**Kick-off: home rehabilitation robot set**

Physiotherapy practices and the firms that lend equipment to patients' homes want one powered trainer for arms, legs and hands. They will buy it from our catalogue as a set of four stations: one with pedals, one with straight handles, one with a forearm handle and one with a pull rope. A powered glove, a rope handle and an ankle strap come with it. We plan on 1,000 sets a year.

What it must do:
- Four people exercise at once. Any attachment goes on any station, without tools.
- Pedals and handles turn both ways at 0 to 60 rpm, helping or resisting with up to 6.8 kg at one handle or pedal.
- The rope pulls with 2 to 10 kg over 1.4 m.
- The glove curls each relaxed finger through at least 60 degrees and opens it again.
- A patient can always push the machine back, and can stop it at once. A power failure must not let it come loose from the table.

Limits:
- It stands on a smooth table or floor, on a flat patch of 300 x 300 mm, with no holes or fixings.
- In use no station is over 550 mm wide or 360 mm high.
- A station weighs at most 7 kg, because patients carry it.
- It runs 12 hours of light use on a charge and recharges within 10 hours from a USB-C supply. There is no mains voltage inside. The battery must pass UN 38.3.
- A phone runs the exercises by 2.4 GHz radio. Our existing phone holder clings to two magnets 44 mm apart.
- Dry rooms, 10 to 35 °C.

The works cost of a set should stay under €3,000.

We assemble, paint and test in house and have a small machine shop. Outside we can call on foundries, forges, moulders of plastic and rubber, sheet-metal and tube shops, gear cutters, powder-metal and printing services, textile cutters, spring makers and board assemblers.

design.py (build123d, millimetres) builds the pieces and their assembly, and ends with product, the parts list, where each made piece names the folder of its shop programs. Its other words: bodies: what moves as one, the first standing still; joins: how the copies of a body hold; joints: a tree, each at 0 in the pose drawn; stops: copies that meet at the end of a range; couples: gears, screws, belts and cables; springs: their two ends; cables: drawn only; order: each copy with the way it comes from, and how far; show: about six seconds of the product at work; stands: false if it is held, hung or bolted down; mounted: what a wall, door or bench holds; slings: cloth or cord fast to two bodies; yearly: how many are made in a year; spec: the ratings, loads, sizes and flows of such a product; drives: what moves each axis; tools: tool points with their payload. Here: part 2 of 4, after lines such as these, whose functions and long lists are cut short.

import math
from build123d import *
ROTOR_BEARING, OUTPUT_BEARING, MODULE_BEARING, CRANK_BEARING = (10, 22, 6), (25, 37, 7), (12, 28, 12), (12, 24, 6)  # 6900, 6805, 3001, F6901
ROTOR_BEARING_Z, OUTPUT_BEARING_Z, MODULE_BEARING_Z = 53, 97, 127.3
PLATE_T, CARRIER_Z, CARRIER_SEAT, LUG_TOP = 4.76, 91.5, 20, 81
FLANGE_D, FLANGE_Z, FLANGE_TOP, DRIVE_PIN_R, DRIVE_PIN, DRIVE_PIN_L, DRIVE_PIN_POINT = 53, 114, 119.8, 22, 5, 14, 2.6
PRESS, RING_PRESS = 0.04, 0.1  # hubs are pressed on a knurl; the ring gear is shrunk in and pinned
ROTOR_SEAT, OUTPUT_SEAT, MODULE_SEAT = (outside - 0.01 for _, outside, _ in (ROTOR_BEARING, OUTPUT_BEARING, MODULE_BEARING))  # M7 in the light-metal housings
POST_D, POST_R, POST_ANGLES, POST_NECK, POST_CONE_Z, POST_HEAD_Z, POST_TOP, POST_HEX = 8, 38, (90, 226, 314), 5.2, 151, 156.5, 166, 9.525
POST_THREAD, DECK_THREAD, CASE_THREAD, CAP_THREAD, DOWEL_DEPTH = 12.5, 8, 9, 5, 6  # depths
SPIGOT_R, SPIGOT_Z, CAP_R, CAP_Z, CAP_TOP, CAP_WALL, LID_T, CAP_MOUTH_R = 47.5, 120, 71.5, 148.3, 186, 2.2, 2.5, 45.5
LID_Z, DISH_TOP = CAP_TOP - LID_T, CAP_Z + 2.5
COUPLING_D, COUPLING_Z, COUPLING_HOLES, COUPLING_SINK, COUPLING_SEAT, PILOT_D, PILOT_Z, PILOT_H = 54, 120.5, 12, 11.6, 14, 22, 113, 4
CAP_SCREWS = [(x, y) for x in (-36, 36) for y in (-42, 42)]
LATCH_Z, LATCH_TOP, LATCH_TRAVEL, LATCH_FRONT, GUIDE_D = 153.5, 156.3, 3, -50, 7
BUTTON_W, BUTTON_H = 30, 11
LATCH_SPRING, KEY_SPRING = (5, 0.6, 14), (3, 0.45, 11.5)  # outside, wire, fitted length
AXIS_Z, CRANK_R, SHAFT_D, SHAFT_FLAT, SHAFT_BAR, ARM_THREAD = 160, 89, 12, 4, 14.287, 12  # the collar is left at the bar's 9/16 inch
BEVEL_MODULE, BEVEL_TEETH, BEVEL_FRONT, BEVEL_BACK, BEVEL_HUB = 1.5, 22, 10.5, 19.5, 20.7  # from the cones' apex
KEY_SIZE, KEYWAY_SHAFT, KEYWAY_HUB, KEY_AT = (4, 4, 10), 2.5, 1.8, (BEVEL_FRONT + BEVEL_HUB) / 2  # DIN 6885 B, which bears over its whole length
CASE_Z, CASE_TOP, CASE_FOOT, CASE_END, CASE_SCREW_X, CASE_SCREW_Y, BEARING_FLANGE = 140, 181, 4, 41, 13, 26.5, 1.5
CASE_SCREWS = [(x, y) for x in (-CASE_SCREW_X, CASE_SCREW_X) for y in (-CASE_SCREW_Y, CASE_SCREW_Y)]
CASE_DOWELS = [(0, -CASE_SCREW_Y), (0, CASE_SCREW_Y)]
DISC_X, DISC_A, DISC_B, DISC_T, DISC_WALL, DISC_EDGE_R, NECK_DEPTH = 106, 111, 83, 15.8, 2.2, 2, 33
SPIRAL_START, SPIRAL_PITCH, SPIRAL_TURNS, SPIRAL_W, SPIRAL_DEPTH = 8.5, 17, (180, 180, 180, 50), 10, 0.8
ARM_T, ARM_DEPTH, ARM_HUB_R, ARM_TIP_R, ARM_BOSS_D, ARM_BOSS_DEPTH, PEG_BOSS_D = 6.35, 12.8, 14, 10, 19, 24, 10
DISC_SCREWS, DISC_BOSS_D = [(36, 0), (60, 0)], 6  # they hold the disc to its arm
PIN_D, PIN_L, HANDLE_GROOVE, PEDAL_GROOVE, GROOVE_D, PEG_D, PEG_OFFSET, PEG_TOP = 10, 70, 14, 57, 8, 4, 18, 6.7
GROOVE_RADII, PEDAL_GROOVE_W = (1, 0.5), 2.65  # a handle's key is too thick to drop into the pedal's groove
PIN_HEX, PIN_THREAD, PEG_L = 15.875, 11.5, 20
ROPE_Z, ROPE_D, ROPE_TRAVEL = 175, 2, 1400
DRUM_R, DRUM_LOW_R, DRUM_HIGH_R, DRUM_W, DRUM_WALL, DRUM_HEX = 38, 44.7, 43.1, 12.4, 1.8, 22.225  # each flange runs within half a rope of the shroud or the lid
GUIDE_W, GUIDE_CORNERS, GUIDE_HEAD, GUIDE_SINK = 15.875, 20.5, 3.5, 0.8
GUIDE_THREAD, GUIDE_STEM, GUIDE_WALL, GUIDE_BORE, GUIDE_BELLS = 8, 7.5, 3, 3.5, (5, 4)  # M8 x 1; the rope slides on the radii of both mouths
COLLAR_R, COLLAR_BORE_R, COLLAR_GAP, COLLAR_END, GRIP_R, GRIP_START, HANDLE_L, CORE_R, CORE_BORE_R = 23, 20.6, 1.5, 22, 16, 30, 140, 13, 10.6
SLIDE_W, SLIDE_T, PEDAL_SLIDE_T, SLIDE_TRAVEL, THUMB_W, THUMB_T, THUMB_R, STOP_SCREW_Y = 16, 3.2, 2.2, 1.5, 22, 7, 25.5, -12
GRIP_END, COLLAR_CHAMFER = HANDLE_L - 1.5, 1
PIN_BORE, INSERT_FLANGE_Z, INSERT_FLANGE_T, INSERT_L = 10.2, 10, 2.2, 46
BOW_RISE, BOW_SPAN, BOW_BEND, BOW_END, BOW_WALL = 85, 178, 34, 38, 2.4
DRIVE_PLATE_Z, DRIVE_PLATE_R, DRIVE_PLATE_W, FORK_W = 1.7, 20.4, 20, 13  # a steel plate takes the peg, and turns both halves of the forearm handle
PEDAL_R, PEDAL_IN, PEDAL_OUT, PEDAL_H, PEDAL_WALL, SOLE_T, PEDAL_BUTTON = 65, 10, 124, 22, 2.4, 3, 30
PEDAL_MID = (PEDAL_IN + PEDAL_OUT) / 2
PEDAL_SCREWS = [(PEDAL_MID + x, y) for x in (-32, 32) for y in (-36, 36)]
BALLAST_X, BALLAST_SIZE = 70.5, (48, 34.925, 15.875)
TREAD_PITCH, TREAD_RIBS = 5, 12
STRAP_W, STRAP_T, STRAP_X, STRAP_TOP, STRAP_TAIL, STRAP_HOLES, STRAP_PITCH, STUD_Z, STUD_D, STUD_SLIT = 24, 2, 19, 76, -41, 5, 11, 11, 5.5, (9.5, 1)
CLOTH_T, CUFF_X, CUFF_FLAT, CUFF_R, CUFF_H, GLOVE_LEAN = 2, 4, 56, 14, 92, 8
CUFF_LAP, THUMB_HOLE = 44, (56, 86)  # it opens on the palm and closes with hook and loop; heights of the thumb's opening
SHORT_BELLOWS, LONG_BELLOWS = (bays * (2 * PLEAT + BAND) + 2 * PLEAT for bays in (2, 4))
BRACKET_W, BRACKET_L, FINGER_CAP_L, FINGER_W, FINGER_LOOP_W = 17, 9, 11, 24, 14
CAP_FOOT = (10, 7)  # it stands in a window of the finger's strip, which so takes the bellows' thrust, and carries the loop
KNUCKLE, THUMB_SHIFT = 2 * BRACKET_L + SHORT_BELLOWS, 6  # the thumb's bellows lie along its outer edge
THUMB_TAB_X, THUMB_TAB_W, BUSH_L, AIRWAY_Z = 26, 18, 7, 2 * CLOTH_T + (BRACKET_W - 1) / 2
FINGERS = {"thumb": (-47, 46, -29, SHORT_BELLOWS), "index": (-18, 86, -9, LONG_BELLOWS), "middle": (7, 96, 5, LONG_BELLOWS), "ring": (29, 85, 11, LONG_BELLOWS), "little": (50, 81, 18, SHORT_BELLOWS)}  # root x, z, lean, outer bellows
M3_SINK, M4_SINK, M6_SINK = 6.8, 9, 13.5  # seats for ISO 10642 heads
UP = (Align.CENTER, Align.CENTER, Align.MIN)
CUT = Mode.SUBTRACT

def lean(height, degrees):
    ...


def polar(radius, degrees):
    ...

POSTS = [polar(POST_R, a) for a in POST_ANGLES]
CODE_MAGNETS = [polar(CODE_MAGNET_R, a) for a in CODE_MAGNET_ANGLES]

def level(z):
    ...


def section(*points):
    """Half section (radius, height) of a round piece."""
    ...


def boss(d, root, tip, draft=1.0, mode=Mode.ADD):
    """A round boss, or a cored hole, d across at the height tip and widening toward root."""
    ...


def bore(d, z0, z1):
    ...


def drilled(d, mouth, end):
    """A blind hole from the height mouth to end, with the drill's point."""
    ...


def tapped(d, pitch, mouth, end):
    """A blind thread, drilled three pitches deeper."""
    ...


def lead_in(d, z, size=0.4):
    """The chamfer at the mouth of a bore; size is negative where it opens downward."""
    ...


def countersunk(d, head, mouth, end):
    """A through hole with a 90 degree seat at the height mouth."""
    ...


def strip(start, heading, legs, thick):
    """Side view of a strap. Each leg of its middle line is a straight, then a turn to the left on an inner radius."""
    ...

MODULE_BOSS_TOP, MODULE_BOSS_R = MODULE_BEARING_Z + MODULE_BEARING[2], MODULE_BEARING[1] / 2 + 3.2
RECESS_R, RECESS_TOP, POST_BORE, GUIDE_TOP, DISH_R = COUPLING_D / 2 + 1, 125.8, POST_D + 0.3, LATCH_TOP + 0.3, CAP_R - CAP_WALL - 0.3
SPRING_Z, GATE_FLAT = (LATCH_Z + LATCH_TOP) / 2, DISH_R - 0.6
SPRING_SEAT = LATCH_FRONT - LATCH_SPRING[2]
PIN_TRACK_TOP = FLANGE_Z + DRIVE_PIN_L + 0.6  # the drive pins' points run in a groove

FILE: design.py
def make_spigot_housing():
    floor, roof, rest = SPIGOT_Z + 2.5, PIN_TRACK_TOP + 2.4, LATCH_Z - 0.1
    with BuildPart() as housing:
        revolve(section((11.6, RECESS_TOP), (RECESS_R - 1, RECESS_TOP), (RECESS_R, RECESS_TOP - 1), (RECESS_R + 0.3, SPIGOT_Z), (SPIGOT_R - 1.7, SPIGOT_Z), (SPIGOT_R - 0.7, SPIGOT_Z + 1), (SPIGOT_R, CAP_Z), (DISH_R, CAP_Z), (DISH_R - 0.1, DISH_TOP),
                        (SPIGOT_R - 1.2, DISH_TOP), (SPIGOT_R - 2.2, DISH_TOP - 1), (SPIGOT_R - 3.2, floor + 1), (SPIGOT_R - 4.2, floor), (RECESS_R + 3.2, floor), (RECESS_R + 2.4, RECESS_TOP + 0.5), (DRIVE_PIN_R + 3, roof),
                        (MODULE_BOSS_R + 1.3, roof), (MODULE_BOSS_R + 0.3, roof + 1), (MODULE_BOSS_R, MODULE_BOSS_TOP), (12.1, MODULE_BOSS_TOP)), Axis.Z)
        with Locations(*POSTS):
            boss(11.8, floor - 1, rest, 1.2)
        with BuildSketch(level(floor - 1)):  # the posts' sleeves are tied to both walls
            with Locations(*[Rot(0, 0, a) * Pos(POST_R + 5.6, 0) for a in POST_ANGLES]):
                Rectangle(4.6, 9.6)
        extrude(amount=CAP_Z + 1 - floor, taper=1.2)
        with BuildSketch(level(floor - 1)):
            with Locations(*[Rot(0, 0, a) * Pos(POST_R - 6.5, 0) for a in POST_ANGLES]):
                Rectangle(5, 5)
        extrude(amount=RECESS_TOP + 1.5 - floor, taper=2)
        with Locations(*CASE_SCREWS):
            boss(7.5, floor - 1, CASE_Z, 1.5)
        with Locations(*CASE_DOWELS):
            boss(6, floor - 1, CASE_Z, 1.5)
        revolve(section((0, SPIGOT_Z), (RECESS_R + 0.3, SPIGOT_Z), (RECESS_R, RECESS_TOP - 1), (RECESS_R - 1, RECESS_TOP),
                        (DRIVE_PIN_R + 3.2, RECESS_TOP), (DRIVE_PIN_R + 1, PIN_TRACK_TOP), (DRIVE_PIN_R - 1, PIN_TRACK_TOP), (DRIVE_PIN_R - 3.2, RECESS_TOP), (0, RECESS_TOP)), Axis.Z, mode=CUT)
        with Locations(*CAP_SCREWS):  # the latch slides on these
            boss(9.5, DISH_TOP, rest, 3)
            boss(GUIDE_D - 0.3, rest, GUIDE_TOP, 2)
            tapped(3, 0.5, GUIDE_TOP, GUIDE_TOP - CAP_THREAD)
        with Locations(*CODE_MAGNETS):  # the magnet's side tells the body which module it carries
            boss(6.2, DISH_TOP, DISH_TOP - 1.2, 3, CUT)
        with BuildSketch(level(DISH_TOP)):  # seat of the latch spring
            with Locations((0, SPRING_SEAT - 1.5)):
                Rectangle(10, 3.2)
        extrude(amount=SPRING_Z + 3.5 - DISH_TOP, taper=1.5)
        with BuildSketch(level(CAP_Z)):  # lip under the release button
            Circle(CAP_R + 1)
            Circle(DISH_R - 2, mode=CUT)
            Rectangle(BUTTON_W - 0.4, 80, align=(Align.CENTER, Align.MIN), mode=Mode.INTERSECT)
        extrude(amount=rest - 0.4 - CAP_Z, taper=2)
        split(bisect_by=Plane.YZ.offset(GATE_FLAT), keep=Keep.BOTTOM)  # the die's gate is trimmed at this flat
        bore(MODULE_SEAT, MODULE_BEARING_Z, MODULE_BOSS_TOP)
        lead_in(MODULE_SEAT, MODULE_BOSS_TOP)
        with Locations(*POSTS):
            bore(POST_BORE, SPIGOT_Z, rest)
            lead_in(POST_BORE, SPIGOT_Z, -0.4)
        with Locations(*CASE_SCREWS):
            tapped(4, 0.7, CASE_Z, CASE_Z - CASE_THREAD)
        with Locations(*CASE_DOWELS):
            bore(2.98, CASE_Z, CASE_Z - DOWEL_DEPTH)
            drilled(2.8, CASE_Z, CASE_Z - DOWEL_DEPTH - 1)
    return housing.part


COUPLING_TOP = AXIS_Z - BEVEL_FRONT + 2.5
COUPLING_OUTSIDE = [(PILOT_D / 2 - 0.8, PILOT_Z), (PILOT_D / 2, PILOT_Z + 0.8), (PILOT_D / 2, PILOT_Z + PILOT_H), (8, PILOT_Z + PILOT_H), (8, COUPLING_Z), (COUPLING_SEAT / 2 + PRESS / 2, COUPLING_Z), (COUPLING_SEAT / 2 + PRESS / 2, MODULE_BEARING_Z - 1), (COUPLING_SEAT / 2 - 0.3, MODULE_BEARING_Z), (SHAFT_D / 2, MODULE_BEARING_Z), (SHAFT_D / 2, COUPLING_TOP - 0.5), (SHAFT_D / 2 - 0.5, COUPLING_TOP)]  # the disc's seat is knurled
CLIP_GROOVE_R, CLIP_GROOVE_W = 5.75, 1.1  # DIN 471 on a 12 mm shaft
KEYWAY_L = KEY_SIZE[2] + KEY_SIZE[0] + 0.1
COUPLING_KEYWAY = (AXIS_Z - KEY_AT + 1.5, KEYWAY_L + 3)  # middle, length: it runs out through the shaft's end


def clip_groove(z):
    revolve(section((CLIP_GROOVE_R, z), (8, z), (8, z + CLIP_GROOVE_W), (CLIP_GROOVE_R, z + CLIP_GROOVE_W)), Axis.Z, mode=CUT)


def shaft_keyway(z, length):
    with BuildSketch(Plane.YZ.offset(SHAFT_D / 2 - KEYWAY_SHAFT)) as slot:
        with Locations((0, z)):
            SlotOverall(length, KEY_SIZE[0], rotation=90)
    extrude(slot.sketch, 4, mode=CUT)


def keyed_bore(play):
    with BuildSketch() as hole:
        Circle(SHAFT_D / 2 + play)
        Rectangle(SHAFT_D / 2 + KEYWAY_HUB, KEY_SIZE[0] + 0.04, align=(Align.MIN, Align.CENTER))
    return hole.sketch


def make_coupling_shaft():
    with BuildPart() as shaft:
        revolve(section((0, PILOT_Z), *COUPLING_OUTSIDE, (0, COUPLING_TOP)), Axis.Z)
        clip_groove(AXIS_Z - BEVEL_FRONT)
        shaft_keyway(*COUPLING_KEYWAY)
    return shaft.part


def make_coupling_disc():
    with BuildPart() as disc:
        Cylinder(COUPLING_D / 2, PLATE_T, align=UP)
        bore(COUPLING_SEAT, 0, PLATE_T)
        with PolarLocations(DRIVE_PIN_R, COUPLING_HOLES):
            countersunk(DRIVE_PIN + 0.3, COUPLING_SINK, 0, PLATE_T)  # the countersinks run together, so the pointed pins find a hole at any angle
    return disc.part


BRIDGE_X, BRIDGE_W, BRIDGE_GAP = 50, 8, 17  # the latch dips under the cross shaft here


def latch_valley():
    """Side view of the dip that clears the cross shaft."""
    with BuildSketch(Plane.YZ) as dip:
        with Locations((LATCH_TRAVEL / 2, LATCH_Z)):
            Trapezoid(BRIDGE_GAP + 8, LATCH_TOP - LATCH_Z, 35, rotation=180, align=(Align.CENTER, Align.MAX))
    return dip.sketch


def make_latch_slider():
    thick, shift = LATCH_TOP - LATCH_Z, LATCH_TRAVEL / 2
    with BuildPart() as slider:
        with BuildSketch(level(LATCH_Z)):
            with Locations((0, LATCH_FRONT)):
                Rectangle(2 * BRIDGE_X + BRIDGE_W, 103, align=(Align.CENTER, Align.MIN))
            with Locations((0, shift)):
                Circle(63, mode=Mode.INTERSECT)
                RectangleRounded(51, 48, 5, mode=CUT)
                RectangleRounded(2 * BRIDGE_X - BRIDGE_W, 36, 2, mode=CUT)
            RectangleRounded(2 * CASE_SCREW_X + 10, 2 * CASE_SCREW_Y + 10, 4.5, mode=CUT)  # lets the gear case's foot through
            with Locations((0, 50)):
                Rectangle(BUTTON_W - 8, 21.5, align=(Align.CENTER, Align.MIN))
            with Locations((0, LATCH_FRONT)):
                Rectangle(2.4, 8)  # spigot for the spring
            with Locations(*[(x, y + shift) for x, y in CAP_SCREWS]):
                SlotCenterToCenter(LATCH_TRAVEL, GUIDE_D, rotation=90, mode=CUT)
            with Locations(*[(x, y + LATCH_TRAVEL) for x, y in POSTS]):
                Circle(POST_D / 2 + 0.4, mode=CUT)
        extrude(amount=thick)
        with Locations(*POSTS):
            boss(POST_NECK + 0.35, LATCH_Z, LATCH_TOP, 14.5, CUT)  # keyholes that fit the posts' necks
        with BuildSketch(level(LATCH_Z)):
            with Locations((-BRIDGE_X, shift), (BRIDGE_X, shift)):
                Rectangle(BRIDGE_W, BRIDGE_GAP + 11)
        extrude(amount=-2.4)
        extrude(latch_valley(), 60, both=True, mode=CUT)
        with BuildSketch(level(LATCH_Z)):  # release button
            Circle(CAP_R + LATCH_TRAVEL)
            Circle(CAP_R - 0.6, mode=CUT)
            Rectangle(BUTTON_W - 0.6, 80, align=(Align.CENTER, Align.MIN), mode=Mode.INTERSECT)
        extrude(amount=BUTTON_H, taper=1)
    return slider.part


CAP_WEB = LID_Z - CAP_WALL
NOTCH_TOP, SHAFT_SLOT = LATCH_Z + BUTTON_H + 0.4, SHAFT_D + 1.2


def cap_room(inset):
    with BuildPart() as room:
        boss(2 * (CAP_R - 0.4 - inset), CAP_Z - 1, LID_Z - inset, 0.7)
    return room.part


def cap_notch(width, top, round_top):
    """A notch in the cap's wall, open at the bottom."""
    with BuildSketch() as notch:
        Polygon((-width / 2 - 0.4, CAP_Z - 1), (width / 2 + 0.4, CAP_Z - 1), (width / 2, top), (-width / 2, top), align=None)
        fillet(notch.vertices().group_by(Axis.Y)[-1], round_top)
    return notch.sketch


def button_notch():
    return extrude(Plane.XZ.offset(-60) * cap_notch(BUTTON_W, NOTCH_TOP, 0.5), -15, mode=Mode.PRIVATE)


def shaft_notch():
    return extrude(Plane.YZ * cap_notch(SHAFT_SLOT, AXIS_Z + SHAFT_SLOT / 2, SHAFT_SLOT / 2 - 0.5), 75, both=True, mode=Mode.PRIVATE)


def cap_blank():
    with BuildPart() as cap:
        boss(2 * CAP_R - 0.8, CAP_Z, LID_Z, 0.7)
        add(cap_room(CAP_WALL), mode=CUT)
        bore(2 * CAP_MOUTH_R, CAP_WEB, LID_Z)
        with Locations(*CAP_SCREWS):  # screw wells under the lid
            boss(10.4, CAP_WEB, GUIDE_TOP)
            boss(6.8, LID_Z, GUIDE_TOP + 2, 1, CUT)
            bore(3.4, GUIDE_TOP, GUIDE_TOP + 2)
        add(button_notch(), mode=CUT)
        with Locations((0, -CAP_R, CAP_Z + 5.5)):
            Box(1.6, 0.5, 7, mode=CUT)  # mark that lines up with the body's
    return cap.part


def make_crank_cap():
    with BuildPart() as cap:
        add(cap_blank())
        add(shaft_notch(), mode=CUT)
    return cap.part


def make_lid():
    with BuildPart() as lid:
        boss(2 * CAP_R, LID_Z, CAP_TOP, 2)
        fillet(lid.edges().sort_by(Axis.Z)[-1], 1.2)
        revolve(section((CAP_MOUTH_R - 1.6, LID_Z), (CAP_MOUTH_R - 1.5, LID_Z - 2), (CAP_MOUTH_R - 0.5, LID_Z - 2), (CAP_MOUTH_R - 0.15, LID_Z - 1.5), (CAP_MOUTH_R - 0.15, LID_Z)), Axis.Z)  # locating ring
    return lid.part


# ---------------------------------------------------------------- Crank module

def bevel_gap(share):
    """The gap between two teeth on the back cone, shrunk toward the apex by share."""
    pitch_r = BEVEL_MODULE * BEVEL_TEETH / 2
    cone = pitch_r * math.sqrt(2)
    involute = lambda r: math.tan(a := math.acos(min(cone * math.cos(math.radians(20)) / r, 1))) - a
    half = lambda r: (math.pi * BEVEL_MODULE / 4 + 0.06) / cone - involute(cone) + involute(r)
    flank = [(share * (r * math.cos(half(r)) - cone), share * r * math.sin(half(r))) for r in (cone - 1.25 * BEVEL_MODULE, cone, cone + 1.3 * BEVEL_MODULE)]
    with BuildSketch(Plane((share * pitch_r, 0, -share * pitch_r), (1, 0, 1), (-1, 0, 1))) as gap:
        with BuildLine():
            for s in (-1, 1):
                ThreePointArc(*[(u, s * v) for u, v in flank])
            for u, v in (flank[0], flank[-1]):
                Line((u, -v), (u, v))
        make_face()
    return gap.sketch


def make_mitre_gear(play=0.01):
    pitch_r, tip = BEVEL_MODULE * BEVEL_TEETH / 2, BEVEL_MODULE / math.sqrt(2)
    heel = (pitch_r + tip, tip - pitch_r)
    toe = (heel[0] * BEVEL_FRONT / -heel[1], -BEVEL_FRONT)
    with BuildPart() as gear:
        revolve(section((0, -BEVEL_HUB), (7.8, -BEVEL_HUB), (7.9, -BEVEL_BACK), (10.4, -BEVEL_BACK), (10.7, 2 - BEVEL_BACK), (11.9, 2 - BEVEL_BACK), (13.4, -BEVEL_BACK), (heel[0], -BEVEL_BACK), heel, toe, (0, -BEVEL_FRONT)), Axis.Z)
        gap = loft([bevel_gap(0.5), bevel_gap(1.25)], ruled=True, mode=Mode.PRIVATE)
        with PolarLocations(0, BEVEL_TEETH, 180 / BEVEL_TEETH):
            add(gap, mode=CUT)
        extrude(keyed_bore(play), -BEVEL_HUB, mode=CUT)
    return gear.part


CASE_HUB_D, CASE_SIZE, CASE_WALL, CASE_SEAT = 31, (48, 43.4), 2.4, CRANK_BEARING[1] + 0.04  # the flanged bearings are bonded in


def case_room(inset):
    with BuildPart() as room:
        with BuildSketch(level(CASE_Z)):
            RectangleRounded(*(v - 2 * inset for v in CASE_SIZE), 5.5 - inset)
        extrude(amount=CASE_TOP - CASE_Z - inset, taper=1.3)
        chamfer(room.edges().group_by(Axis.Z)[-1], 1.2)
    return room.part


def make_gear_case():
    with BuildPart() as case:
        add(case_room(0))
        with BuildSketch(level(CASE_Z)):
            RectangleRounded(2 * CASE_SCREW_X + 9, 2 * CASE_SCREW_Y + 9, 4.5)
        extrude(amount=CASE_FOOT, taper=2)
        with Locations(*[Pos(0, 0, AXIS_Z) * Rot(0, a, 0) for a in (90, -90)]):
            boss(CASE_HUB_D - 1, 20, CASE_END, 1.5)
        add(case_room(CASE_WALL), mode=CUT)
        with Locations(*[Pos(0, 0, AXIS_Z) * Rot(0, a, 0) for a in (90, -90)]):
            bore(CASE_SEAT, 0, CASE_END)
            lead_in(CASE_SEAT, CASE_END, 0.3)
        with Locations(*CASE_SCREWS):
            bore(4.5, CASE_Z, CASE_Z + CASE_FOOT)
        with Locations(*CASE_DOWELS):
            bore(3.03, CASE_Z, CASE_Z + CASE_FOOT)
    return case.part


ARM_X, SHAFT_END = DISC_X - ARM_BOSS_DEPTH, DISC_X - ARM_DEPTH + ARM_T - 0.25
BEARING_OUT = CASE_END + BEARING_FLANGE
BEARING_IN = BEARING_OUT - CRANK_BEARING[2]
SHAFT_OUTSIDE = [(SHAFT_D / 2 - 0.4, -SHAFT_END), (SHAFT_D / 2, 0.4 - SHAFT_END), (SHAFT_D / 2, -BEARING_IN), (SHAFT_BAR / 2, -BEARING_IN), (SHAFT_BAR / 2, BEVEL_FRONT), (SHAFT_D / 2, BEVEL_FRONT), (SHAFT_D / 2, SHAFT_END - 0.4), (SHAFT_D / 2 - 0.4, SHAFT_END)]
SHAFT_GROOVES = [-BEARING_OUT - CLIP_GROOVE_W, BEVEL_HUB, BEARING_OUT]


def make_cross_shaft():
    with BuildPart() as shaft:
        revolve(section((0, -SHAFT_END), *SHAFT_OUTSIDE, (0, SHAFT_END)), Axis.Z)
        for z in SHAFT_GROOVES:
            clip_groove(z)
        shaft_keyway(KEY_AT, KEYWAY_L)
        for s in (-1, 1):
            with Locations((0, 0, s * (ARM_X + 10))), GridLocations(2 * SHAFT_FLAT + 4, 0, 2, 1):  # the arm is pressed on, against both flats' shoulders
                Box(4, 14, 20, mode=CUT)
            tapped(5, 0.8, s * SHAFT_END, s * (SHAFT_END - ARM_THREAD))
    return shaft.part


# The pieces of a disc share a frame: z = 0 on its outer face, the crank pin toward +x.

def arm_outline(grow=0):
    slope = math.degrees(math.acos((ARM_HUB_R - ARM_TIP_R) / CRANK_R))
    (hx, hy), (tx, ty) = polar(ARM_HUB_R + grow, slope), polar(ARM_TIP_R + grow, slope)
    with BuildSketch() as outline:
        with BuildLine():
            ThreePointArc((hx, hy), (-ARM_HUB_R - grow, 0), (hx, -hy))
            Line((hx, -hy), (CRANK_R + tx, -ty))
            ThreePointArc((CRANK_R + tx, -ty), (CRANK_R + ARM_TIP_R + grow, 0), (CRANK_R + tx, ty))
            Line((CRANK_R + tx, ty), (hx, hy))
        make_face()
    return outline.sketch


def flatted_hole(grow):
    with BuildSketch() as hole:
        Circle(SHAFT_D / 2 + grow)
        Rectangle(2 * SHAFT_D, 2 * (SHAFT_FLAT + grow), mode=Mode.INTERSECT)
    return hole.sketch


PIN_SEAT, PIN_SHOULDER, ARM_PRESS = ARM_T - ARM_DEPTH, -DISC_WALL - 0.2, 0.02
HANDLE_FLANKS = (HANDLE_GROOVE - SLIDE_T / 2 - GROOVE_RADII[0], HANDLE_GROOVE + SLIDE_T / 2 + 0.4)
PEDAL_FLANKS = (PEDAL_GROOVE - PEDAL_GROOVE_W / 2, PEDAL_GROOVE + PEDAL_GROOVE_W / 2)
PIN_NOSE = [(PIN_D / 2, PIN_L - 2.5), (PIN_D / 2 - 2, PIN_L)]


def make_crank_arm():
    with BuildPart() as arm:
        extrude(Pos(0, 0, -ARM_DEPTH) * arm_outline(), ARM_T, dir=(0, 0, 1))
        boss(ARM_BOSS_D, -ARM_DEPTH, -ARM_BOSS_DEPTH, 0)
        extrude(flatted_hole(-ARM_PRESS / 2), -ARM_BOSS_DEPTH, mode=CUT)
        with Locations((CRANK_R - PEG_OFFSET, 0)):
            boss(PEG_BOSS_D, PIN_SEAT, PIN_SHOULDER, 0)
            bore(PEG_D - 0.02, -ARM_DEPTH, PIN_SHOULDER)
        with Locations(*DISC_SCREWS):
            bore(DISC_BOSS_D + 0.3, -ARM_DEPTH, PIN_SEAT)
        with Locations((CRANK_R, 0)):
            countersunk(6.4, M6_SINK, -ARM_DEPTH, PIN_SEAT)
    return arm.part


def make_crank_pin():
    with BuildPart() as pin:
        revolve(section((0, PIN_SHOULDER), (PIN_D / 2, PIN_SHOULDER), *PIN_NOSE, (0, PIN_L)), Axis.Z)
        with BuildSketch(level(PIN_SEAT)):  # a screw from behind draws this flange onto the arm
            RegularPolygon(PIN_HEX / 2, 6, major_radius=False)
        extrude(amount=PIN_SHOULDER - PIN_SEAT)
        tapped(6, 1, PIN_SEAT, PIN_SEAT + PIN_THREAD)
        with BuildSketch(Plane.XZ) as grooves:  # square flanks, so that a pull can't lift the latch
            for low, high in (HANDLE_FLANKS, PEDAL_FLANKS):
                with Locations((GROOVE_D / 2, low)):
                    Rectangle(2, high - low, align=Align.MIN)
            for i, radius in enumerate(GROOVE_RADII):  # the inner groove bears the bending, so its root is rounded
                fillet(grooves.vertices().group_by(Axis.X)[0].sort_by_distance((0, HANDLE_FLANKS[i]))[0], radius)
        revolve(axis=Axis.Z, mode=CUT)
    return pin.part


DISC_RIM = [(DISC_WALL, 0), (4, 0.15), (8, 0.7), (11.5, 2), (14.2, 4.2), (DISC_T, 8)]  # depth, inset
DISC_ROOM = [(DISC_WALL, 2.4), (4, 2.55), (7.5, 3), (10.5, 4.1), (12.5, 5.8), (DISC_T - DISC_WALL, 8.6)]
FLARE = [(46, DISC_T - 0.15), (34, DISC_T + 0.7), (24, 18.3), (16, 22), (11, 27), (8.5, NECK_DEPTH)]  # radius, depth
FLARE_ROOM = [(44, DISC_T - DISC_WALL - 0.15), (33, 14.4), (23, 16.3), (14.6, 20.3), (9.2, 25.6), (7, 30)]


def disc_form(rim, flare):
    """An elliptic dish with a round flare behind it."""
    with BuildPart() as form:
        for depth, inset in rim:
            with BuildSketch(level(-depth)):
                Ellipse(DISC_A - inset, DISC_B - inset)
        loft()
        with BuildSketch(Plane.XZ):
            with BuildLine():
                Spline(*[(r, -depth) for r, depth in flare])
                Polyline((flare[-1][0], -flare[-1][1]), (0, -flare[-1][1]), (0, -10), (flare[0][0], -10), (flare[0][0], -flare[0][1]))
            make_face()
        revolve(axis=Axis.Z)
    return form.part


def make_disc_shell():
    floor = DISC_WALL - DISC_T
    with BuildPart() as disc:
        add(disc_form(DISC_RIM, FLARE))
        add(disc_form(DISC_ROOM, FLARE_ROOM), mode=CUT)
        with BuildSketch(level(floor - 0.5)):  # ribs that key it to the arm and carry the face
            with Locations(*[Rot(0, 0, a) * Pos(58, 0) for a in (50, 90, 130, 180, 230, 270, 310)]):
                Rectangle(24, 1.5)
            slope = math.degrees(math.asin((ARM_HUB_R - ARM_TIP_R) / CRANK_R))
            with Locations(*[Rot(0, 0, -s * slope) * Pos(68, s * (ARM_HUB_R + 0.8)) for s in (-1, 1)]):
                Rectangle(44, 1.5)
        extrude(amount=0.5 - floor - DISC_WALL, taper=0.6)
        with Locations(*DISC_SCREWS):  # pads under the arm, with bosses that stand in its holes
            boss(DISC_BOSS_D + 3, floor - 1.4, -ARM_DEPTH, 10)
            boss(DISC_BOSS_D - 0.2, -ARM_DEPTH, PIN_SEAT - 0.1, 0.8)
            boss(2.2, PIN_SEAT, floor, 0.6, CUT)
        bore(SHAFT_D + 0.2, -NECK_DEPTH, -25)
    return disc.part


def make_disc_face():
    ball = (SPIRAL_W**2 / 4 + SPIRAL_DEPTH**2) / 2 / SPIRAL_DEPTH
    with BuildPart() as face:
        with BuildSketch():
            Ellipse(DISC_A, DISC_B)
        extrude(amount=-DISC_WALL)
        fillet(face.edges().sort_by(Axis.Z)[-1], DISC_EDGE_R)
        with BuildSketch(level(-DISC_WALL)):  # lip that centres it in the shell
            Ellipse(DISC_A - 2.6, DISC_B - 2.6)
            Ellipse(DISC_A - 3.8, DISC_B - 3.8, mode=CUT)
        extrude(amount=-1.2)
        for d, x in ((PIN_D, CRANK_R), (PEG_D, CRANK_R - PEG_OFFSET)):
            with Locations((x, 0)):
                bore(d + 0.3, -DISC_WALL, 0)
        with BuildLine(mode=Mode.PRIVATE) as path:  # one of the relief's two arms: half circles about two centres
            for i, turn in enumerate(SPIRAL_TURNS):
                CenterArc((0, (-1) ** i * -SPIRAL_PITCH / 2), SPIRAL_START + SPIRAL_PITCH * (i + 0.5), 90 + 180 * i, -turn)
        with BuildSketch(Plane.YZ, mode=Mode.PRIVATE) as groove:
            with Locations((SPIRAL_START, ball - SPIRAL_DEPTH)):
                Circle(ball)
            with Locations((SPIRAL_START, 0)):
                Rectangle(2 * ball, 0.6, align=(Align.CENTER, Align.MIN), mode=Mode.ADD)
                Rectangle(2 * ball, 2 * SPIRAL_DEPTH + 0.2, mode=Mode.INTERSECT)
        arm = sweep(groove.sketch, path.wire(), mode=Mode.PRIVATE)
        with PolarLocations(0, 2):
            add(arm, mode=CUT)
            with Locations(*(path.wire() @ end + (0, 0, ball - SPIRAL_DEPTH - 0.05) for end in (0, 1))):
                Sphere(ball, rotation=(90, 0, 0), mode=CUT)
    return face.part


# ---------------------------------------------------------------- Rope module

DRUM_LOW, DRUM_HIGH = ROPE_Z - DRUM_W / 2, ROPE_Z + DRUM_W / 2
GUIDE_AT = Pos(0, GUIDE_SINK + 0.3 - CAP_R, ROPE_Z) * Rot(90 - 0.7, 0, 0)  # the floor of the guide's recess, which leans with the cap's wall; z points out
ROPE_KINK = 5.3  # behind that floor
ROPE_PER_DEGREE = math.radians(DRUM_R + ROPE_D / 2)
ROPE_LEAVES = math.degrees(math.acos((DRUM_R + ROPE_D / 2) / (-GUIDE_AT.position.Y - ROPE_KINK))) - 90  # the angle at which the rope leaves the drum


def nut_window():
    """Lets a spanner down to the guide's nut."""
    with BuildPart() as window:
        with BuildSketch(level(CAP_WEB)):
            with Locations((0, GUIDE_AT.position.Y + GUIDE_WALL + 0.1)):
                Rectangle(GUIDE_W + 5, GUIDE_STEM, align=(Align.CENTER, Align.MIN))
        extrude(amount=CAP_WALL, taper=-1)
    return window.part


def moulded_rope_cap():
    with BuildPart() as cap:
        add(cap_blank())
        with BuildSketch(level(CAP_WEB)):  # shroud that keeps slack turns on the drum
            Circle(CAP_MOUTH_R + 1.9)
            Circle(CAP_MOUTH_R, mode=CUT)
            with Locations((4, -14)):  # the rope's way out
                Rectangle(30, 40, align=(Align.MIN, Align.MAX), mode=CUT)
        extrude(amount=DRUM_LOW - DRUM_WALL - CAP_WEB, taper=0.7)
        with BuildSketch(Plane(GUIDE_AT).offset(-GUIDE_WALL)):  # flat seat for the guide's nut
            Trapezoid(GUIDE_W + 6, GUIDE_W, 88, rotation=180)
        extrude(amount=GUIDE_WALL)
        with BuildSketch(Plane(GUIDE_AT)):  # recess that keeps the guide square
            with Locations((0, 1)):
                Trapezoid(GUIDE_W + 0.8, GUIDE_W + 2.4, 89.3, rotation=180)
        extrude(amount=2, mode=CUT)
        add(nut_window(), mode=CUT)
    return cap.part


def make_rope_cap():
    with BuildPart() as cap:
        add(moulded_rope_cap())
        with Locations(GUIDE_AT):  # drilled after moulding
            bore(GUIDE_THREAD + 0.2, -GUIDE_WALL, 0)
    return cap.part


HUB_FOOT, HUB_END = AXIS_Z - BEVEL_HUB, AXIS_Z - BEVEL_FRONT
HUB_NOSE, HUB_GROOVE = (7.6, HUB_FOOT + 1.7), (10, HUB_END - 5, HUB_END - 3)  # radius, heights


def hub_blank():
    """The drum's steel hub: the hexagon drives the moulding, and the groove holds it on."""
    r, low, high = HUB_GROOVE
    with BuildPart() as hub:
        with BuildSketch(level(HUB_NOSE[1])):
            RegularPolygon(DRUM_HEX / 2, 6, major_radius=False)
        extrude(amount=HUB_END - HUB_NOSE[1])
        boss(2 * HUB_NOSE[0], HUB_FOOT, HUB_NOSE[1], 0)
        revolve(section((r, low), (DRUM_HEX, low), (DRUM_HEX, high), (r, high)), Axis.Z, mode=CUT)
    return hub.part


def make_drum_hub():
    with BuildPart() as hub:
        add(hub_blank())
        extrude(Pos(0, 0, HUB_FOOT) * keyed_bore(0.015), HUB_END - HUB_FOOT, mode=CUT)
    return hub.part


def drum_body():
    low, hub, w = HUB_NOSE[1], HUB_END, DRUM_WALL
    with BuildPart() as drum:
        revolve(section((0, low), (14.8, low), (15, hub - 3), (18.5, hub - 3), (20.5, hub - 1), (21, DRUM_LOW - w), (DRUM_LOW_R, DRUM_LOW - w), (DRUM_LOW_R, DRUM_LOW - 0.3), (DRUM_R, DRUM_LOW), (DRUM_R, DRUM_HIGH), (DRUM_HIGH_R, DRUM_HIGH + 0.3), (DRUM_HIGH_R, DRUM_HIGH + w),
                        (DRUM_R - 2.2, DRUM_HIGH + w), (DRUM_R - 2.5, DRUM_LOW + 0.7), (18.5, DRUM_LOW + 0.7), (18, hub), (0, hub)), Axis.Z)
        with Locations(Pos(0, 0, DRUM_LOW + 3) * Rot(0, 90, 0)):
            bore(ROPE_D + 0.6, DRUM_R - 4, DRUM_R + 1)  # the rope is knotted behind this
    return drum.part


def make_drum():
    with BuildPart() as drum:
        add(drum_body())
        add(hub_blank(), mode=CUT)
    return drum.part


OUTER_BELL, INNER_BELL = GUIDE_BELLS
GUIDE_MOUTHS = [[(GUIDE_BORE / 2 + OUTER_BELL, GUIDE_HEAD), (GUIDE_BORE / 2, GUIDE_HEAD - OUTER_BELL)],
                [(GUIDE_BORE / 2 + INNER_BELL - polar(INNER_BELL, 45)[0], -GUIDE_STEM), (GUIDE_BORE / 2, polar(INNER_BELL, 45)[1] - GUIDE_STEM)]]  # each from its rim to the throat
GUIDE_OUTSIDE = [(GUIDE_THREAD / 2 - 0.5, -GUIDE_STEM), (GUIDE_THREAD / 2, 0.5 - GUIDE_STEM), (GUIDE_THREAD / 2, 0), (GUIDE_CORNERS / 2, 0), (GUIDE_CORNERS / 2, GUIDE_HEAD - 1), (GUIDE_W / 2, GUIDE_HEAD)]


def make_rope_guide():
    (outer_rim, outer_throat), (inner_rim, inner_throat) = GUIDE_MOUTHS
    with BuildPart() as guide:
        with BuildSketch(Plane.XZ):
            with BuildLine():
                Polyline(inner_rim, *GUIDE_OUTSIDE, outer_rim)
                RadiusArc(outer_rim, outer_throat, -OUTER_BELL)
                Line(outer_throat, inner_throat)
                RadiusArc(inner_throat, inner_rim, -INNER_BELL)
            make_face()
        revolve(axis=Axis.Z)
        Box(GUIDE_W, GUIDE_W, 2 * GUIDE_STEM, mode=Mode.INTERSECT)
    return guide.part


# ---------------------------------------------------------------- Handles

KEY_TIP, SPRING_POCKET = COLLAR_BORE_R - KEY_SPRING[2], KEY_SPRING[0] + 0.4


def button_outline(grow):
    with BuildSketch(Plane.XZ) as outline:
        with Locations((0, HANDLE_GROOVE)):
            SlotOverall(THUMB_W + 2 * grow, THUMB_T + 2 * grow)
    return outline.sketch


def collar_section(neck_r):
    """The collar's outside: a band, a round shoulder and a hollow run-out into the neck."""
    with BuildSketch(Plane.XZ) as half:
        with BuildLine():
            Polyline((neck_r, GRIP_START), (0, GRIP_START), (0, COLLAR_GAP), (COLLAR_R - COLLAR_CHAMFER, COLLAR_GAP), (COLLAR_R, COLLAR_GAP + COLLAR_CHAMFER), (COLLAR_R - 0.25, COLLAR_END - 1))
            TangentArc((COLLAR_R - 0.25, COLLAR_END - 1), (COLLAR_R - 3, COLLAR_END + 3), tangent=(-0.02, 1))
            TangentArc((neck_r, GRIP_START), (COLLAR_R - 3, COLLAR_END + 3), tangent=(0.15, -1))
        make_face()
    return half.sketch


def core_room():
    with BuildPart() as room:
        revolve(section((0, 0), (COLLAR_BORE_R + 0.15, 0), (COLLAR_BORE_R - 0.15, COLLAR_END - 1), (CORE_BORE_R + 2, GRIP_START - 3.5), (CORE_BORE_R + 0.2, GRIP_START - 2), (CORE_BORE_R - 0.9, HANDLE_L - 5), (CORE_BORE_R - 2.5, HANDLE_L - 2.8), (0, HANDLE_L - 2.3)), Axis.Z)
    return room.part


def make_handle_core():
    with BuildPart() as core:
        revolve(collar_section(GRIP_R), Axis.Z)
        revolve(section((0, GRIP_START), (CORE_R + 0.2, GRIP_START), (CORE_R - 0.9, HANDLE_L - 2.5), (CORE_R - 2, HANDLE_L - 0.9), (6, HANDLE_L - 0.25), (0, HANDLE_L)), Axis.Z)
        add(core_room(), mode=CUT)
        extrude(button_outline(0.25), 30, taper=-0.6, mode=CUT)
    return core.part


def make_grip():
    with BuildPart() as grip:
        revolve(section((CORE_R - 0.2, GRIP_START), (GRIP_R + 0.4, GRIP_START), (GRIP_R - 0.6, GRIP_END), (CORE_R - 1.3, GRIP_END)), Axis.Z)  # stretched 3% onto the core; tapered
        fillet(grip.edges().filter_by(GeomType.CIRCLE).group_by(Axis.Z)[-1].sort_by(SortBy.RADIUS)[-1], 2.6)
    return grip.part


INSERT_TOP, INSERT_FLAT = HANDLE_GROOVE + SLIDE_T / 2 + 2.4, 0.4


def key_slot():
    with BuildPart() as slot:
        with BuildSketch(Plane.XZ):
            with Locations((0, HANDLE_GROOVE)):
                Rectangle(SLIDE_W + 0.3, SLIDE_T + 0.3)
        extrude(amount=25, both=True, taper=-0.55)
    return slot.part


def make_handle_insert():
    with BuildPart() as insert:
        boss(2 * COLLAR_BORE_R, INSERT_FLANGE_Z, INSERT_FLANGE_Z + INSERT_FLANGE_T, 0)
        with Locations((0, -COLLAR_BORE_R, INSERT_FLANGE_Z)):
            Box(THUMB_W + 1, 9, INSERT_FLANGE_T, align=UP, mode=CUT)  # room for the button
        with Locations((COLLAR_BORE_R, 0, INSERT_FLANGE_Z)):
            Box(2 * INSERT_FLAT, 9, INSERT_FLANGE_T, align=UP, mode=CUT)  # keeps the gate's scar out of the seat
        boss(15, INSERT_FLANGE_Z, COLLAR_GAP)
        with BuildSketch(level(INSERT_FLANGE_Z + INSERT_FLANGE_T)):
            Rectangle(SLIDE_W + 5, 32)
        extrude(amount=INSERT_TOP - INSERT_FLANGE_Z - INSERT_FLANGE_T, taper=1)
        boss(14.4, INSERT_TOP, INSERT_L, 0.6)
        with BuildSketch(level(INSERT_TOP)):  # fins that centre it in the handle
            with PolarLocations(8.4, 4, 45):
                Rectangle(2 * (CORE_BORE_R + 0.3 - 8.4), 2)
        extrude(amount=INSERT_L - 2 - INSERT_TOP, taper=0.6)
        with Locations((0, STOP_SCREW_Y)):
            boss(4.8, INSERT_TOP, INSERT_TOP + 3.5)
            bore(1.7, INSERT_FLANGE_Z, INSERT_TOP + 3.5)
        add(key_slot(), mode=CUT)
        bore(PIN_BORE, COLLAR_GAP, INSERT_L)
        lead_in(PIN_BORE, COLLAR_GAP, -0.8)
    return insert.part


def key_plate(reach):
    """The catch of an accessory: the far rim of its hole lies in the pin's groove."""
    with BuildSketch() as plate:
        with Locations((0, KEY_TIP)):
            Rectangle(SLIDE_W, KEY_TIP + reach, align=(Align.CENTER, Align.MAX))
            Rectangle(1.4, 4)  # spigot for the spring
        with Locations((0, -SLIDE_TRAVEL)):
            Circle(GROOVE_D / 2 + SLIDE_TRAVEL + 0.1, mode=CUT)
    return plate.sketch


def make_handle_key():
    with BuildPart() as key:
        extrude(Pos(0, 0, HANDLE_GROOVE) * key_plate(COLLAR_BORE_R - 1), SLIDE_T / 2, both=True)
        with Locations((0, KEY_TIP, HANDLE_GROOVE)):
            with Locations((0, 0, 1.7), (0, 0, -1.7)):
                Box(2, 3, 2, align=(Align.CENTER, Align.MIN, Align.CENTER), mode=CUT)
        with BuildPart() as button:  # it follows the collar's curve
            extrude(button_outline(0), 30)
            Cylinder(THUMB_R, 60, mode=Mode.INTERSECT)
            fillet(button.faces().sort_by(Axis.Y)[0].edges(), 1)
            Cylinder(THUMB_R - 4, 60, mode=CUT)
        with Locations((0, -COLLAR_BORE_R + 1.5, HANDLE_GROOVE)):
            Box(SLIDE_W, 3.5, SLIDE_T, align=(Align.CENTER, Align.MAX, Align.CENTER))
        with BuildSketch(level(HANDLE_GROOVE)):  # the screw in this slot ends its travel
            with Locations((0, STOP_SCREW_Y - SLIDE_TRAVEL / 2)):
                SlotCenterToCenter(SLIDE_TRAVEL, 2.3, rotation=90)
        extrude(amount=SLIDE_T, both=True, mode=CUT)
    return key.part


def bow_form(wall):
    """The forearm handle beyond its collar: neck, two elbows and the grip's waist."""
    r, turn = GRIP_R - wall, BOW_RISE - BOW_BEND
    arc, run, slope = (82, 3, 50) if wall else (90, 0.4, 82)  # the elbows end in cones, for the mould
    with BuildPart() as bow:
        boss(2 * r, GRIP_START - 6 * bool(wall), turn, 0)
        for x, centre, way in ((0, BOW_BEND, 1), (BOW_SPAN, BOW_SPAN - BOW_BEND, -1)):
            with BuildSketch(level(turn)):
                with Locations((x, 0)):
                    Circle(r)
            revolve(axis=Axis((centre, 0, turn), (0, way, 0)), revolution_arc=arc)
            with Locations(Pos(centre, 0, turn) * Rot(0, way * arc, 0) * Pos(x - centre, 0)):
                Cone(r, r - lean(run, slope), run, align=UP)
        with Locations(Pos(BOW_SPAN / 2, 0, BOW_RISE) * Rot(0, 90, 0)):
            Cylinder(CORE_R + 0.5 - wall, BOW_SPAN - 2 * BOW_BEND + 12 * bool(wall))
        with Locations((BOW_SPAN, 0)):
            add(revolve(section((0, turn), (r, turn), (r, BOW_END + wall + 3), (r - 2, BOW_END + wall + 1), (0, BOW_END + wall)), Axis.Z, mode=Mode.PRIVATE))
    return bow.part


def bow_room():
    seat = INSERT_FLANGE_Z + INSERT_FLANGE_T + 0.1
    with BuildPart() as room:
        add(bow_form(BOW_WALL))
        revolve(section((0, COLLAR_GAP), (7.8, COLLAR_GAP), (7.8, 5.6), (COLLAR_BORE_R - 1, 6.3), (COLLAR_BORE_R - 1, INSERT_FLANGE_Z - 0.1), (COLLAR_BORE_R + 0.05, INSERT_FLANGE_Z - 0.1), (COLLAR_BORE_R + 0.05, seat), (COLLAR_BORE_R - 0.8, seat), (COLLAR_BORE_R - 0.8, COLLAR_END - 1), (GRIP_R - BOW_WALL, GRIP_START - 3.5), (0, GRIP_START - 3.5)), Axis.Z)
    return room.part

def drive_plate_outline(grow):
    """A bar across the seam, with an arm toward the peg."""
    with BuildSketch() as outline:
        Trapezoid(DRIVE_PLATE_W + 2 * grow, 2 * DRIVE_PLATE_R, 89, align=(Align.CENTER, Align.MIN))
        mirror(about=Plane.XZ)
        Rectangle(2 * DRIVE_PLATE_R, FORK_W + 2 * grow, align=(Align.MIN, Align.CENTER))
        Circle(DRIVE_PLATE_R + grow, mode=Mode.INTERSECT)
    return outline.sketch


def drive_plate_blank():
    with BuildSketch() as blank:
        add(drive_plate_outline(0))
        Circle(7.65, mode=CUT)  # round the insert's nose
        with Locations((DRIVE_PLATE_R, 0)):
            SlotCenterPoint((0, 0), (DRIVE_PLATE_R - PEG_OFFSET + 0.2, 0), PEG_D + 0.2, mode=CUT)
    return blank.sketch


def make_drive_plate():
    with BuildPart() as plate:
        extrude(drive_plate_blank(), PLATE_T, dir=(0, 0, 1))
    return plate.part


def drive_plate_seat():
    with BuildPart() as seat:
        extrude(Pos(0, 0, COLLAR_GAP) * drive_plate_outline(0.1), DRIVE_PLATE_Z + PLATE_T + 0.1 - COLLAR_GAP, dir=(0, 0, 1))
    return seat.part


def bow_shell():
    with BuildPart() as bow:
        revolve(collar_section(GRIP_R), Axis.Z)
        add(bow_form(0))
        add(bow_room(), mode=CUT)
        revolve(section((7.8, COLLAR_GAP), (COLLAR_R + 1, COLLAR_GAP), (COLLAR_R + 1, COLLAR_GAP + 0.8)), Axis.Z, mode=CUT)
        revolve(section((CORE_BORE_R + 0.15, 38.2), (GRIP_R - 1, 38), (GRIP_R - 1, 40), (CORE_BORE_R + 0.15, 39.8)), Axis.Z)  # carries the insert's fins
        revolve(section((GRIP_R - 0.4, GRIP_START + 0.6), (GRIP_R + 0.1, GRIP_START + 0.1), (GRIP_R + 0.1, GRIP_START + 1.1)), Axis.Z, mode=CUT)  # seam between collar and tube
        add(drive_plate_seat(), mode=CUT)
    return bow.part


def bow_lip(play):
    """The step along the seam: the inner half of the wall, which the front half carries into the back."""
    with BuildPart() as lip:
        with BuildSketch(Plane.XZ):
            inside = Plane.XZ.to_local_coords(bow_form(BOW_WALL).intersect(Plane.XZ).face())
            add(offset(inside, BOW_WALL / 2 + play, mode=Mode.PRIVATE))
            if not play:
                add(inside, mode=CUT)
            Rectangle(4 * GRIP_R, 2 * (INSERT_L + 2), mode=CUT)
        extrude(amount=-1 - play)
    return lip.part


def make_forearm_front():
    with BuildPart() as half:
        add(bow_shell())
        split(bisect_by=Plane.XZ, keep=Keep.TOP)
        add(bow_lip(0))
        extrude(button_outline(0.25), 30, taper=-0.6, mode=CUT)
    return half.part


def make_forearm_back():
    with BuildPart() as half:
        add(bow_shell())
        split(bisect_by=Plane.XZ, keep=Keep.BOTTOM)
        add(bow_lip(0.1), mode=CUT)
        with Locations(Pos(0, 0, HANDLE_GROOVE) * Rot(-90, 0, 0)):
            bore(SPRING_POCKET, COLLAR_BORE_R - 2, COLLAR_BORE_R)
    return half.part


SLEEVE_D, SLEEVE_WALL, SLEEVE_L = 2 * GRIP_R + 1, 3.4, BOW_SPAN - 2 * BOW_BEND - 0.8  # stretched 3% onto the waist


def make_forearm_sleeve():
    return make_tube(SLEEVE_D, SLEEVE_WALL, SLEEVE_L)


def make_tube(d, wall, length):
    with BuildPart() as tube:
        Cylinder(d / 2, length)
        Cylinder(d / 2 - wall, length, mode=CUT)
    return tube.part


# ---------------------------------------------------------------- Pedal: x along the crank pin, z up

SLEEVE_R, KEY_POCKET, PEDAL_ROOF = 8, (9.4, 20.4), PEDAL_H - PEDAL_WALL
HEEL_X, HEEL_W, HEEL_DROP, KEY_BOSS_DROP, KEY_CORNER_R, SLEEVE_END = 64, 44, 22, 23, 3, 66.5


def pedal_plan(inset):
    with BuildSketch() as plan:
        with Locations((PEDAL_MID, 0)):
            Circle(PEDAL_R - inset)
            Rectangle(PEDAL_OUT - PEDAL_IN - 2 * inset, 2 * PEDAL_R, mode=Mode.INTERSECT)
        fillet(plan.vertices(), 12 - inset)
    return plan.sketch


def make_pedal_top():
    with BuildPart() as top:
        extrude(pedal_plan(0), PEDAL_H, taper=1)
        fillet(top.edges().group_by(Axis.Z)[-1], 1.2)
        extrude(pedal_plan(PEDAL_WALL), PEDAL_ROOF, taper=1, mode=CUT)
        with BuildSketch(level(PEDAL_H)):  # tread: arcs about the toe and about the heel
            for s in (-1, 1):
                with BuildSketch(mode=Mode.PRIVATE) as arcs:
                    with Locations((PEDAL_MID, s * (PEDAL_R + 4))):
                        for i in range(TREAD_RIBS, 0, -1):
                            Circle(8 + i * TREAD_PITCH)
                            Circle(6 + i * TREAD_PITCH, mode=CUT)
                add(arcs.sketch)
            add(pedal_plan(4), mode=Mode.INTERSECT)
        extrude(amount=0.8)
        with BuildSketch(level(PEDAL_ROOF)):  # ribs
            with Locations((PEDAL_MID, 0)):
                with GridLocations(0, 44, 1, 2):
                    Rectangle(PEDAL_OUT - PEDAL_IN - 3, 1.6)
        extrude(amount=-PEDAL_ROOF + 2, taper=0.6)
        with BuildSketch(level(PEDAL_ROOF)):  # the pressed key stops against these
            with Locations((PEDAL_GROOVE, 0)), GridLocations(0, KEY_POCKET[1] - 2.6, 1, 2):
                Rectangle(KEY_POCKET[0], 1.8)
        extrude(amount=KEY_TIP + SLIDE_TRAVEL - PEDAL_ROOF, taper=0.6)
        with Locations(*PEDAL_SCREWS):
            boss(6.2, PEDAL_ROOF, 0, 0.6)
            boss(2.1, 0, 17, 0.6, CUT)
        with Locations((PEDAL_GROOVE, 0)):
            bore(SPRING_POCKET, PEDAL_ROOF, COLLAR_BORE_R)
        with Locations(Rot(0, 90, 0)):
            bore(2 * SLEEVE_R + 0.6, 0, PEDAL_IN + 4)
        with Locations((STRAP_X, 0, PEDAL_H)):
            Box(STRAP_T + 0.6, STRAP_W + 0.6, 6, mode=CUT)
        with BuildSketch(Plane.XZ):  # pad under the strap's stud
            Polygon((PEDAL_OUT - 1, 0), (PEDAL_OUT, 0), (PEDAL_OUT + 0.25, STUD_Z), (PEDAL_OUT - 0.1, PEDAL_H - 3), (PEDAL_OUT - 1, PEDAL_H - 3), align=None)
        extrude(amount=7, both=True)
        with Locations(Pos(PEDAL_OUT, 0, STUD_Z) * Rot(0, 90, 0)):
            add(revolve(section((0, -1), (2.2, -1), (2.2, STRAP_T + 0.6), (4, STRAP_T + 0.8), (4, STRAP_T + 1.8), (2.8, STRAP_T + 2.8), (0, STRAP_T + 3)), Axis.Z, mode=Mode.PRIVATE))
    return top.part


def heel_pocket():
    with BuildPart() as pocket:
        with BuildSketch():
            with Locations(((HEEL_X + PEDAL_OUT) / 2, 0)):
                RectangleRounded(PEDAL_OUT - HEEL_X - 8, HEEL_W - 5, 2)
        extrude(amount=PEDAL_WALL - HEEL_DROP, taper=3)
    return pocket.part


def key_pocket():
    with BuildPart() as pocket:
        with BuildSketch(level(-KEY_BOSS_DROP)):
            with Locations((PEDAL_GROOVE, 0)):
                RectangleRounded(*KEY_POCKET, KEY_CORNER_R)
        extrude(amount=KEY_BOSS_DROP + SLEEVE_R + 1, taper=-0.6)
    return pocket.part


def make_pedal_base():
    with BuildPart() as base:
        extrude(pedal_plan(0), -SOLE_T, taper=2)
        chamfer(base.edges().group_by(Axis.Z)[0], 0.8)
        with Locations(Rot(0, 90, 0)):  # the dished flange clears the disc's peg
            add(revolve(section((0, COLLAR_GAP), (SLEEVE_R - 0.3, COLLAR_GAP), (SLEEVE_R, 7.5), (COLLAR_BORE_R, 7.5), (COLLAR_BORE_R + 0.3, COLLAR_GAP), (COLLAR_R, COLLAR_GAP + 0.1), (COLLAR_R, PEDAL_IN - 0.8), (SLEEVE_R, PEDAL_IN - 0.1), (SLEEVE_R, PIN_L + 3), (0, PIN_L + 3.5)), Axis.Z, mode=Mode.PRIVATE))
        with BuildSketch():
            with Locations((PEDAL_GROOVE, 0)):
                RectangleRounded(KEY_POCKET[0] + 5.4, KEY_POCKET[1] + 5.4, KEY_CORNER_R + 2.7)
        extrude(amount=-KEY_BOSS_DROP, taper=0.8)
        with BuildPart() as heel:  # it holds the ballast
            with BuildSketch():
                with Locations(((HEEL_X + PEDAL_OUT) / 2, 0)):
                    RectangleRounded(PEDAL_OUT - HEEL_X - 3, HEEL_W, 5)
            extrude(amount=-HEEL_DROP, taper=3)
            fillet(heel.edges().group_by(Axis.Z)[0], 3)
        add(heel_pocket(), mode=CUT)
        with Locations((SLEEVE_END, 0, 0)):
            Box(20, 20, 10, align=(Align.MIN, Align.CENTER, Align.MIN), mode=CUT)
        add(key_pocket(), mode=CUT)
        with Locations(Rot(0, 90, 0)):
            bore(PIN_BORE, 0, PIN_L + 1)
            lead_in(PIN_BORE, COLLAR_GAP, -0.8)
        with Locations(*PEDAL_SCREWS):
            bore(3.2, -SOLE_T, 0)
    return base.part


def make_pedal_ballast():
    with BuildPart() as ballast:
        Box(*BALLAST_SIZE, align=(Align.MIN, Align.CENTER, Align.MIN))
    return ballast.part


def make_pedal_key():
    """In the frame of the handles."""
    thick, wide = (size - 0.4 for size in KEY_POCKET)
    with BuildPart() as key:
        with BuildSketch(Plane.XZ.offset(-KEY_TIP)):  # guide ribs and button
            RectangleRounded(wide, thick, KEY_CORNER_R - 0.2)
        extrude(amount=KEY_TIP + PEDAL_BUTTON)
        fillet(key.edges().group_by(Axis.Y)[0], 2)
        with Locations((0, KEY_TIP)):
            Box(SLIDE_W - 0.4, KEY_TIP + PEDAL_BUTTON - 3.5, thick, align=(Align.CENTER, Align.MAX, Align.CENTER), mode=CUT)
        extrude(key_plate(PEDAL_BUTTON - 1), PEDAL_SLIDE_T / 2, both=True)
        with Locations((0, KEY_TIP, 1.7), (0, KEY_TIP, -1.7)):
            Box(2, 3, 2, align=(Align.CENTER, Align.MIN, Align.CENTER), mode=CUT)
        with GridLocations(wide, 0, 2, 1):  # shoulders that rest on the base
            Box(5.4, 3, PEDAL_SLIDE_T, align=(Align.CENTER, Align.MIN, Align.CENTER))
    return key.part


STRAP_OUT, STRAP_ROOT, STRAP_BENDS, STRAP_HEAD, STRAP_END_R = PEDAL_OUT + 0.4 + STRAP_T / 2, 9, (33, 44), 6, 10
STRAP_MID = [r + STRAP_T / 2 for r in STRAP_BENDS]
STRAP_LEGS = [(STRAP_TOP - STRAP_ROOT - STRAP_MID[0], -90, STRAP_BENDS[0]), (STRAP_OUT - STRAP_X - sum(STRAP_MID), -90, STRAP_BENDS[1]), (STRAP_TOP - STRAP_MID[1] - STRAP_TAIL, 0, 0)]
STRAP_HOLE_Z = [STUD_Z + STRAP_PITCH * (1 - i) for i in range(STRAP_HOLES)]


def stud_hole():
    """Its slit lets the stud's head through."""
    with BuildSketch() as hole:
        RectangleRounded(STUD_D, STUD_D, 1.8)
        Rectangle(*reversed(STUD_SLIT))
    return hole.sketch


def make_pedal_strap():
    with BuildPart() as strap:
        extrude(Plane.XZ * strip((STRAP_X, STRAP_ROOT), 90, STRAP_LEGS, STRAP_T), STRAP_W / 2, both=True)
        fillet(strap.edges().filter_by(Axis.X).group_by(Axis.Z)[0], STRAP_END_R)
        with Locations((STRAP_X, 0, STRAP_ROOT)):  # its head hangs under the slot
            Box(STRAP_T, STRAP_W + 2 * STRAP_HEAD, PEDAL_ROOF - STRAP_ROOT, align=UP)
        for z in STRAP_HOLE_Z:
            extrude(Pos(STRAP_OUT, 0, z) * Rot(0, 90, 0) * stud_hole(), STRAP_T, both=True, mode=CUT)
    return strap.part


# ---------------------------------------------------------------- Glove

def flat_ring(flat, radius):
    """Legs of a band that closes on itself, with its seam in the middle of one flat."""
    return [(flat / 2 - 0.2, 180, radius), (flat, 180, radius), (flat / 2 - 0.2, 0, 0)]


CUFF_FLAP = (CUFF_FLAT + CUFF_LAP) / 2
CUFF_LEGS = [(CUFF_FLAP, 180, CUFF_R), (CUFF_FLAT, 180, CUFF_R + CLOTH_T / 2 + 0.1), (CUFF_FLAP, 0, 0)]
CUFF_START = (CUFF_X + CUFF_LAP / 2, 2 * CUFF_R + 1.5 * CLOTH_T)
FINGER_LOOP_LEGS, FINGER_LOOP_T = flat_ring(8, 6.5), 1


def make_glove_cuff():
    with BuildPart() as cuff:
        extrude(strip(CUFF_START, 180, CUFF_LEGS, CLOTH_T), CUFF_H, dir=(0, 0, 1))
        split(bisect_by=Plane.XY.rotated((GLOVE_LEAN, 0, 0)))  # shorter on the palm's side
        with Locations((CUFF_X - CUFF_FLAT / 2, 0, THUMB_HOLE[0])):
            Box(2 * CUFF_R, 3 * CUFF_R, THUMB_HOLE[1] - THUMB_HOLE[0], align=(Align.MAX, Align.MIN, Align.MIN), mode=CUT)
    return cuff.part


def finger_place(name):
    """A finger's root in the plane of the hand's back, with y along the finger."""
    x, z, tilt, _ = FINGERS[name]
    return Location((x, z), -tilt)


def glove_back_outline():
    at = lambda name, x, y: (finger_place(name) * Pos(x, y)).position
    knuckles = [[at(name, THUMB_SHIFT * (name == "thumb") + s * FINGER_W / 2, KNUCKLE) for s in (-1, 1)] for name in FINGERS]
    hem = [at("little", 9, 0), (-18, CUFF_H - 10), (-18, 56), at("thumb", 9, 0), at("thumb", -9, 0)]
    with BuildSketch() as outline:
        with BuildLine():
            Polyline(knuckles[-1][1], *hem, knuckles[0][0])
            for knuckle in knuckles:
                Line(*knuckle)
            for (_, start), (end, _) in zip(knuckles[1:], knuckles[2:]):  # the webs between the fingers
                SagittaArc(start, end, -(end - start).length / 4)
            FilletPolyline(knuckles[0][1], (-44, 104), at("index", -FINGER_W / 2, 16), knuckles[1][0], radius=6)
        make_face()
        fillet(outline.vertices().sort_by_distance(hem[2])[0], 10)
    return outline.sketch


def make_glove_back():
    with BuildPart() as back:
        extrude(glove_back_outline(), CLOTH_T, dir=(0, 0, 1))
    return back.part


def foot_window(bellows):
    with BuildSketch() as window:
        with Locations((0, KNUCKLE + bellows + CAP_FOOT[1] / 2)):
            RectangleRounded(*(size + 0.4 for size in CAP_FOOT), 0.6)
    return window.sketch


def finger_outline(bellows):
    """One unbroken strip from the root bracket to the fingertip: it keeps its length, so the bellows on it curl."""
    root, tip = BRACKET_W / 2, KNUCKLE + bellows + FINGER_CAP_L + 6
    with BuildSketch() as outline:
        Polygon((0, 0), (root, 0), (root, KNUCKLE - 14), (FINGER_W / 2, KNUCKLE), (FINGER_W / 2, tip), (0, tip), align=None)
        mirror(about=Plane.YZ)
        fillet(outline.vertices().group_by(Axis.Y)[-1], FINGER_W / 2 - 1)
        add(foot_window(bellows), mode=CUT)
    return outline.sketch


def thumb_outline():
    """Such a strip, with a tab that is sewn onto the back of the hand."""
    root, side, tip = BRACKET_W / 2, THUMB_SHIFT + FINGER_W / 2, KNUCKLE + SHORT_BELLOWS + FINGER_CAP_L + 8
    near, far = THUMB_TAB_X - THUMB_TAB_W / 2, THUMB_TAB_X + THUMB_TAB_W / 2
    corners = {(root, 34): 4, (near, 34): 4, (near, 1): 8.5, (far, 1): 8.5, (far, 38): 12, (side, 58): 12, (side, tip): 12, (-root, tip): 9}  # with their radii
    with BuildSketch() as outline:
        Polygon((-root, 0), (root, 0), *corners, align=None)
        for corner, radius in corners.items():
            fillet(outline.vertices().sort_by_distance(corner)[0], radius)
        add(foot_window(SHORT_BELLOWS), mode=CUT)
    return outline.sketch


def make_finger_panel(outline):
    with BuildPart() as panel:
        extrude(outline, CLOTH_T, dir=(0, 0, 1))
    return panel.part


def make_long_finger():
    return make_finger_panel(finger_outline(LONG_BELLOWS))


def make_short_finger():
    return make_finger_panel(finger_outline(SHORT_BELLOWS))


def make_thumb_panel():
    return make_finger_panel(thumb_outline())


def make_finger_loop():
    with BuildPart() as loop:
        extrude(strip((-0.2, -FINGER_LOOP_T / 2), 180, FINGER_LOOP_LEGS, FINGER_LOOP_T), FINGER_LOOP_W, dir=(0, 0, 1))
    return loop.part
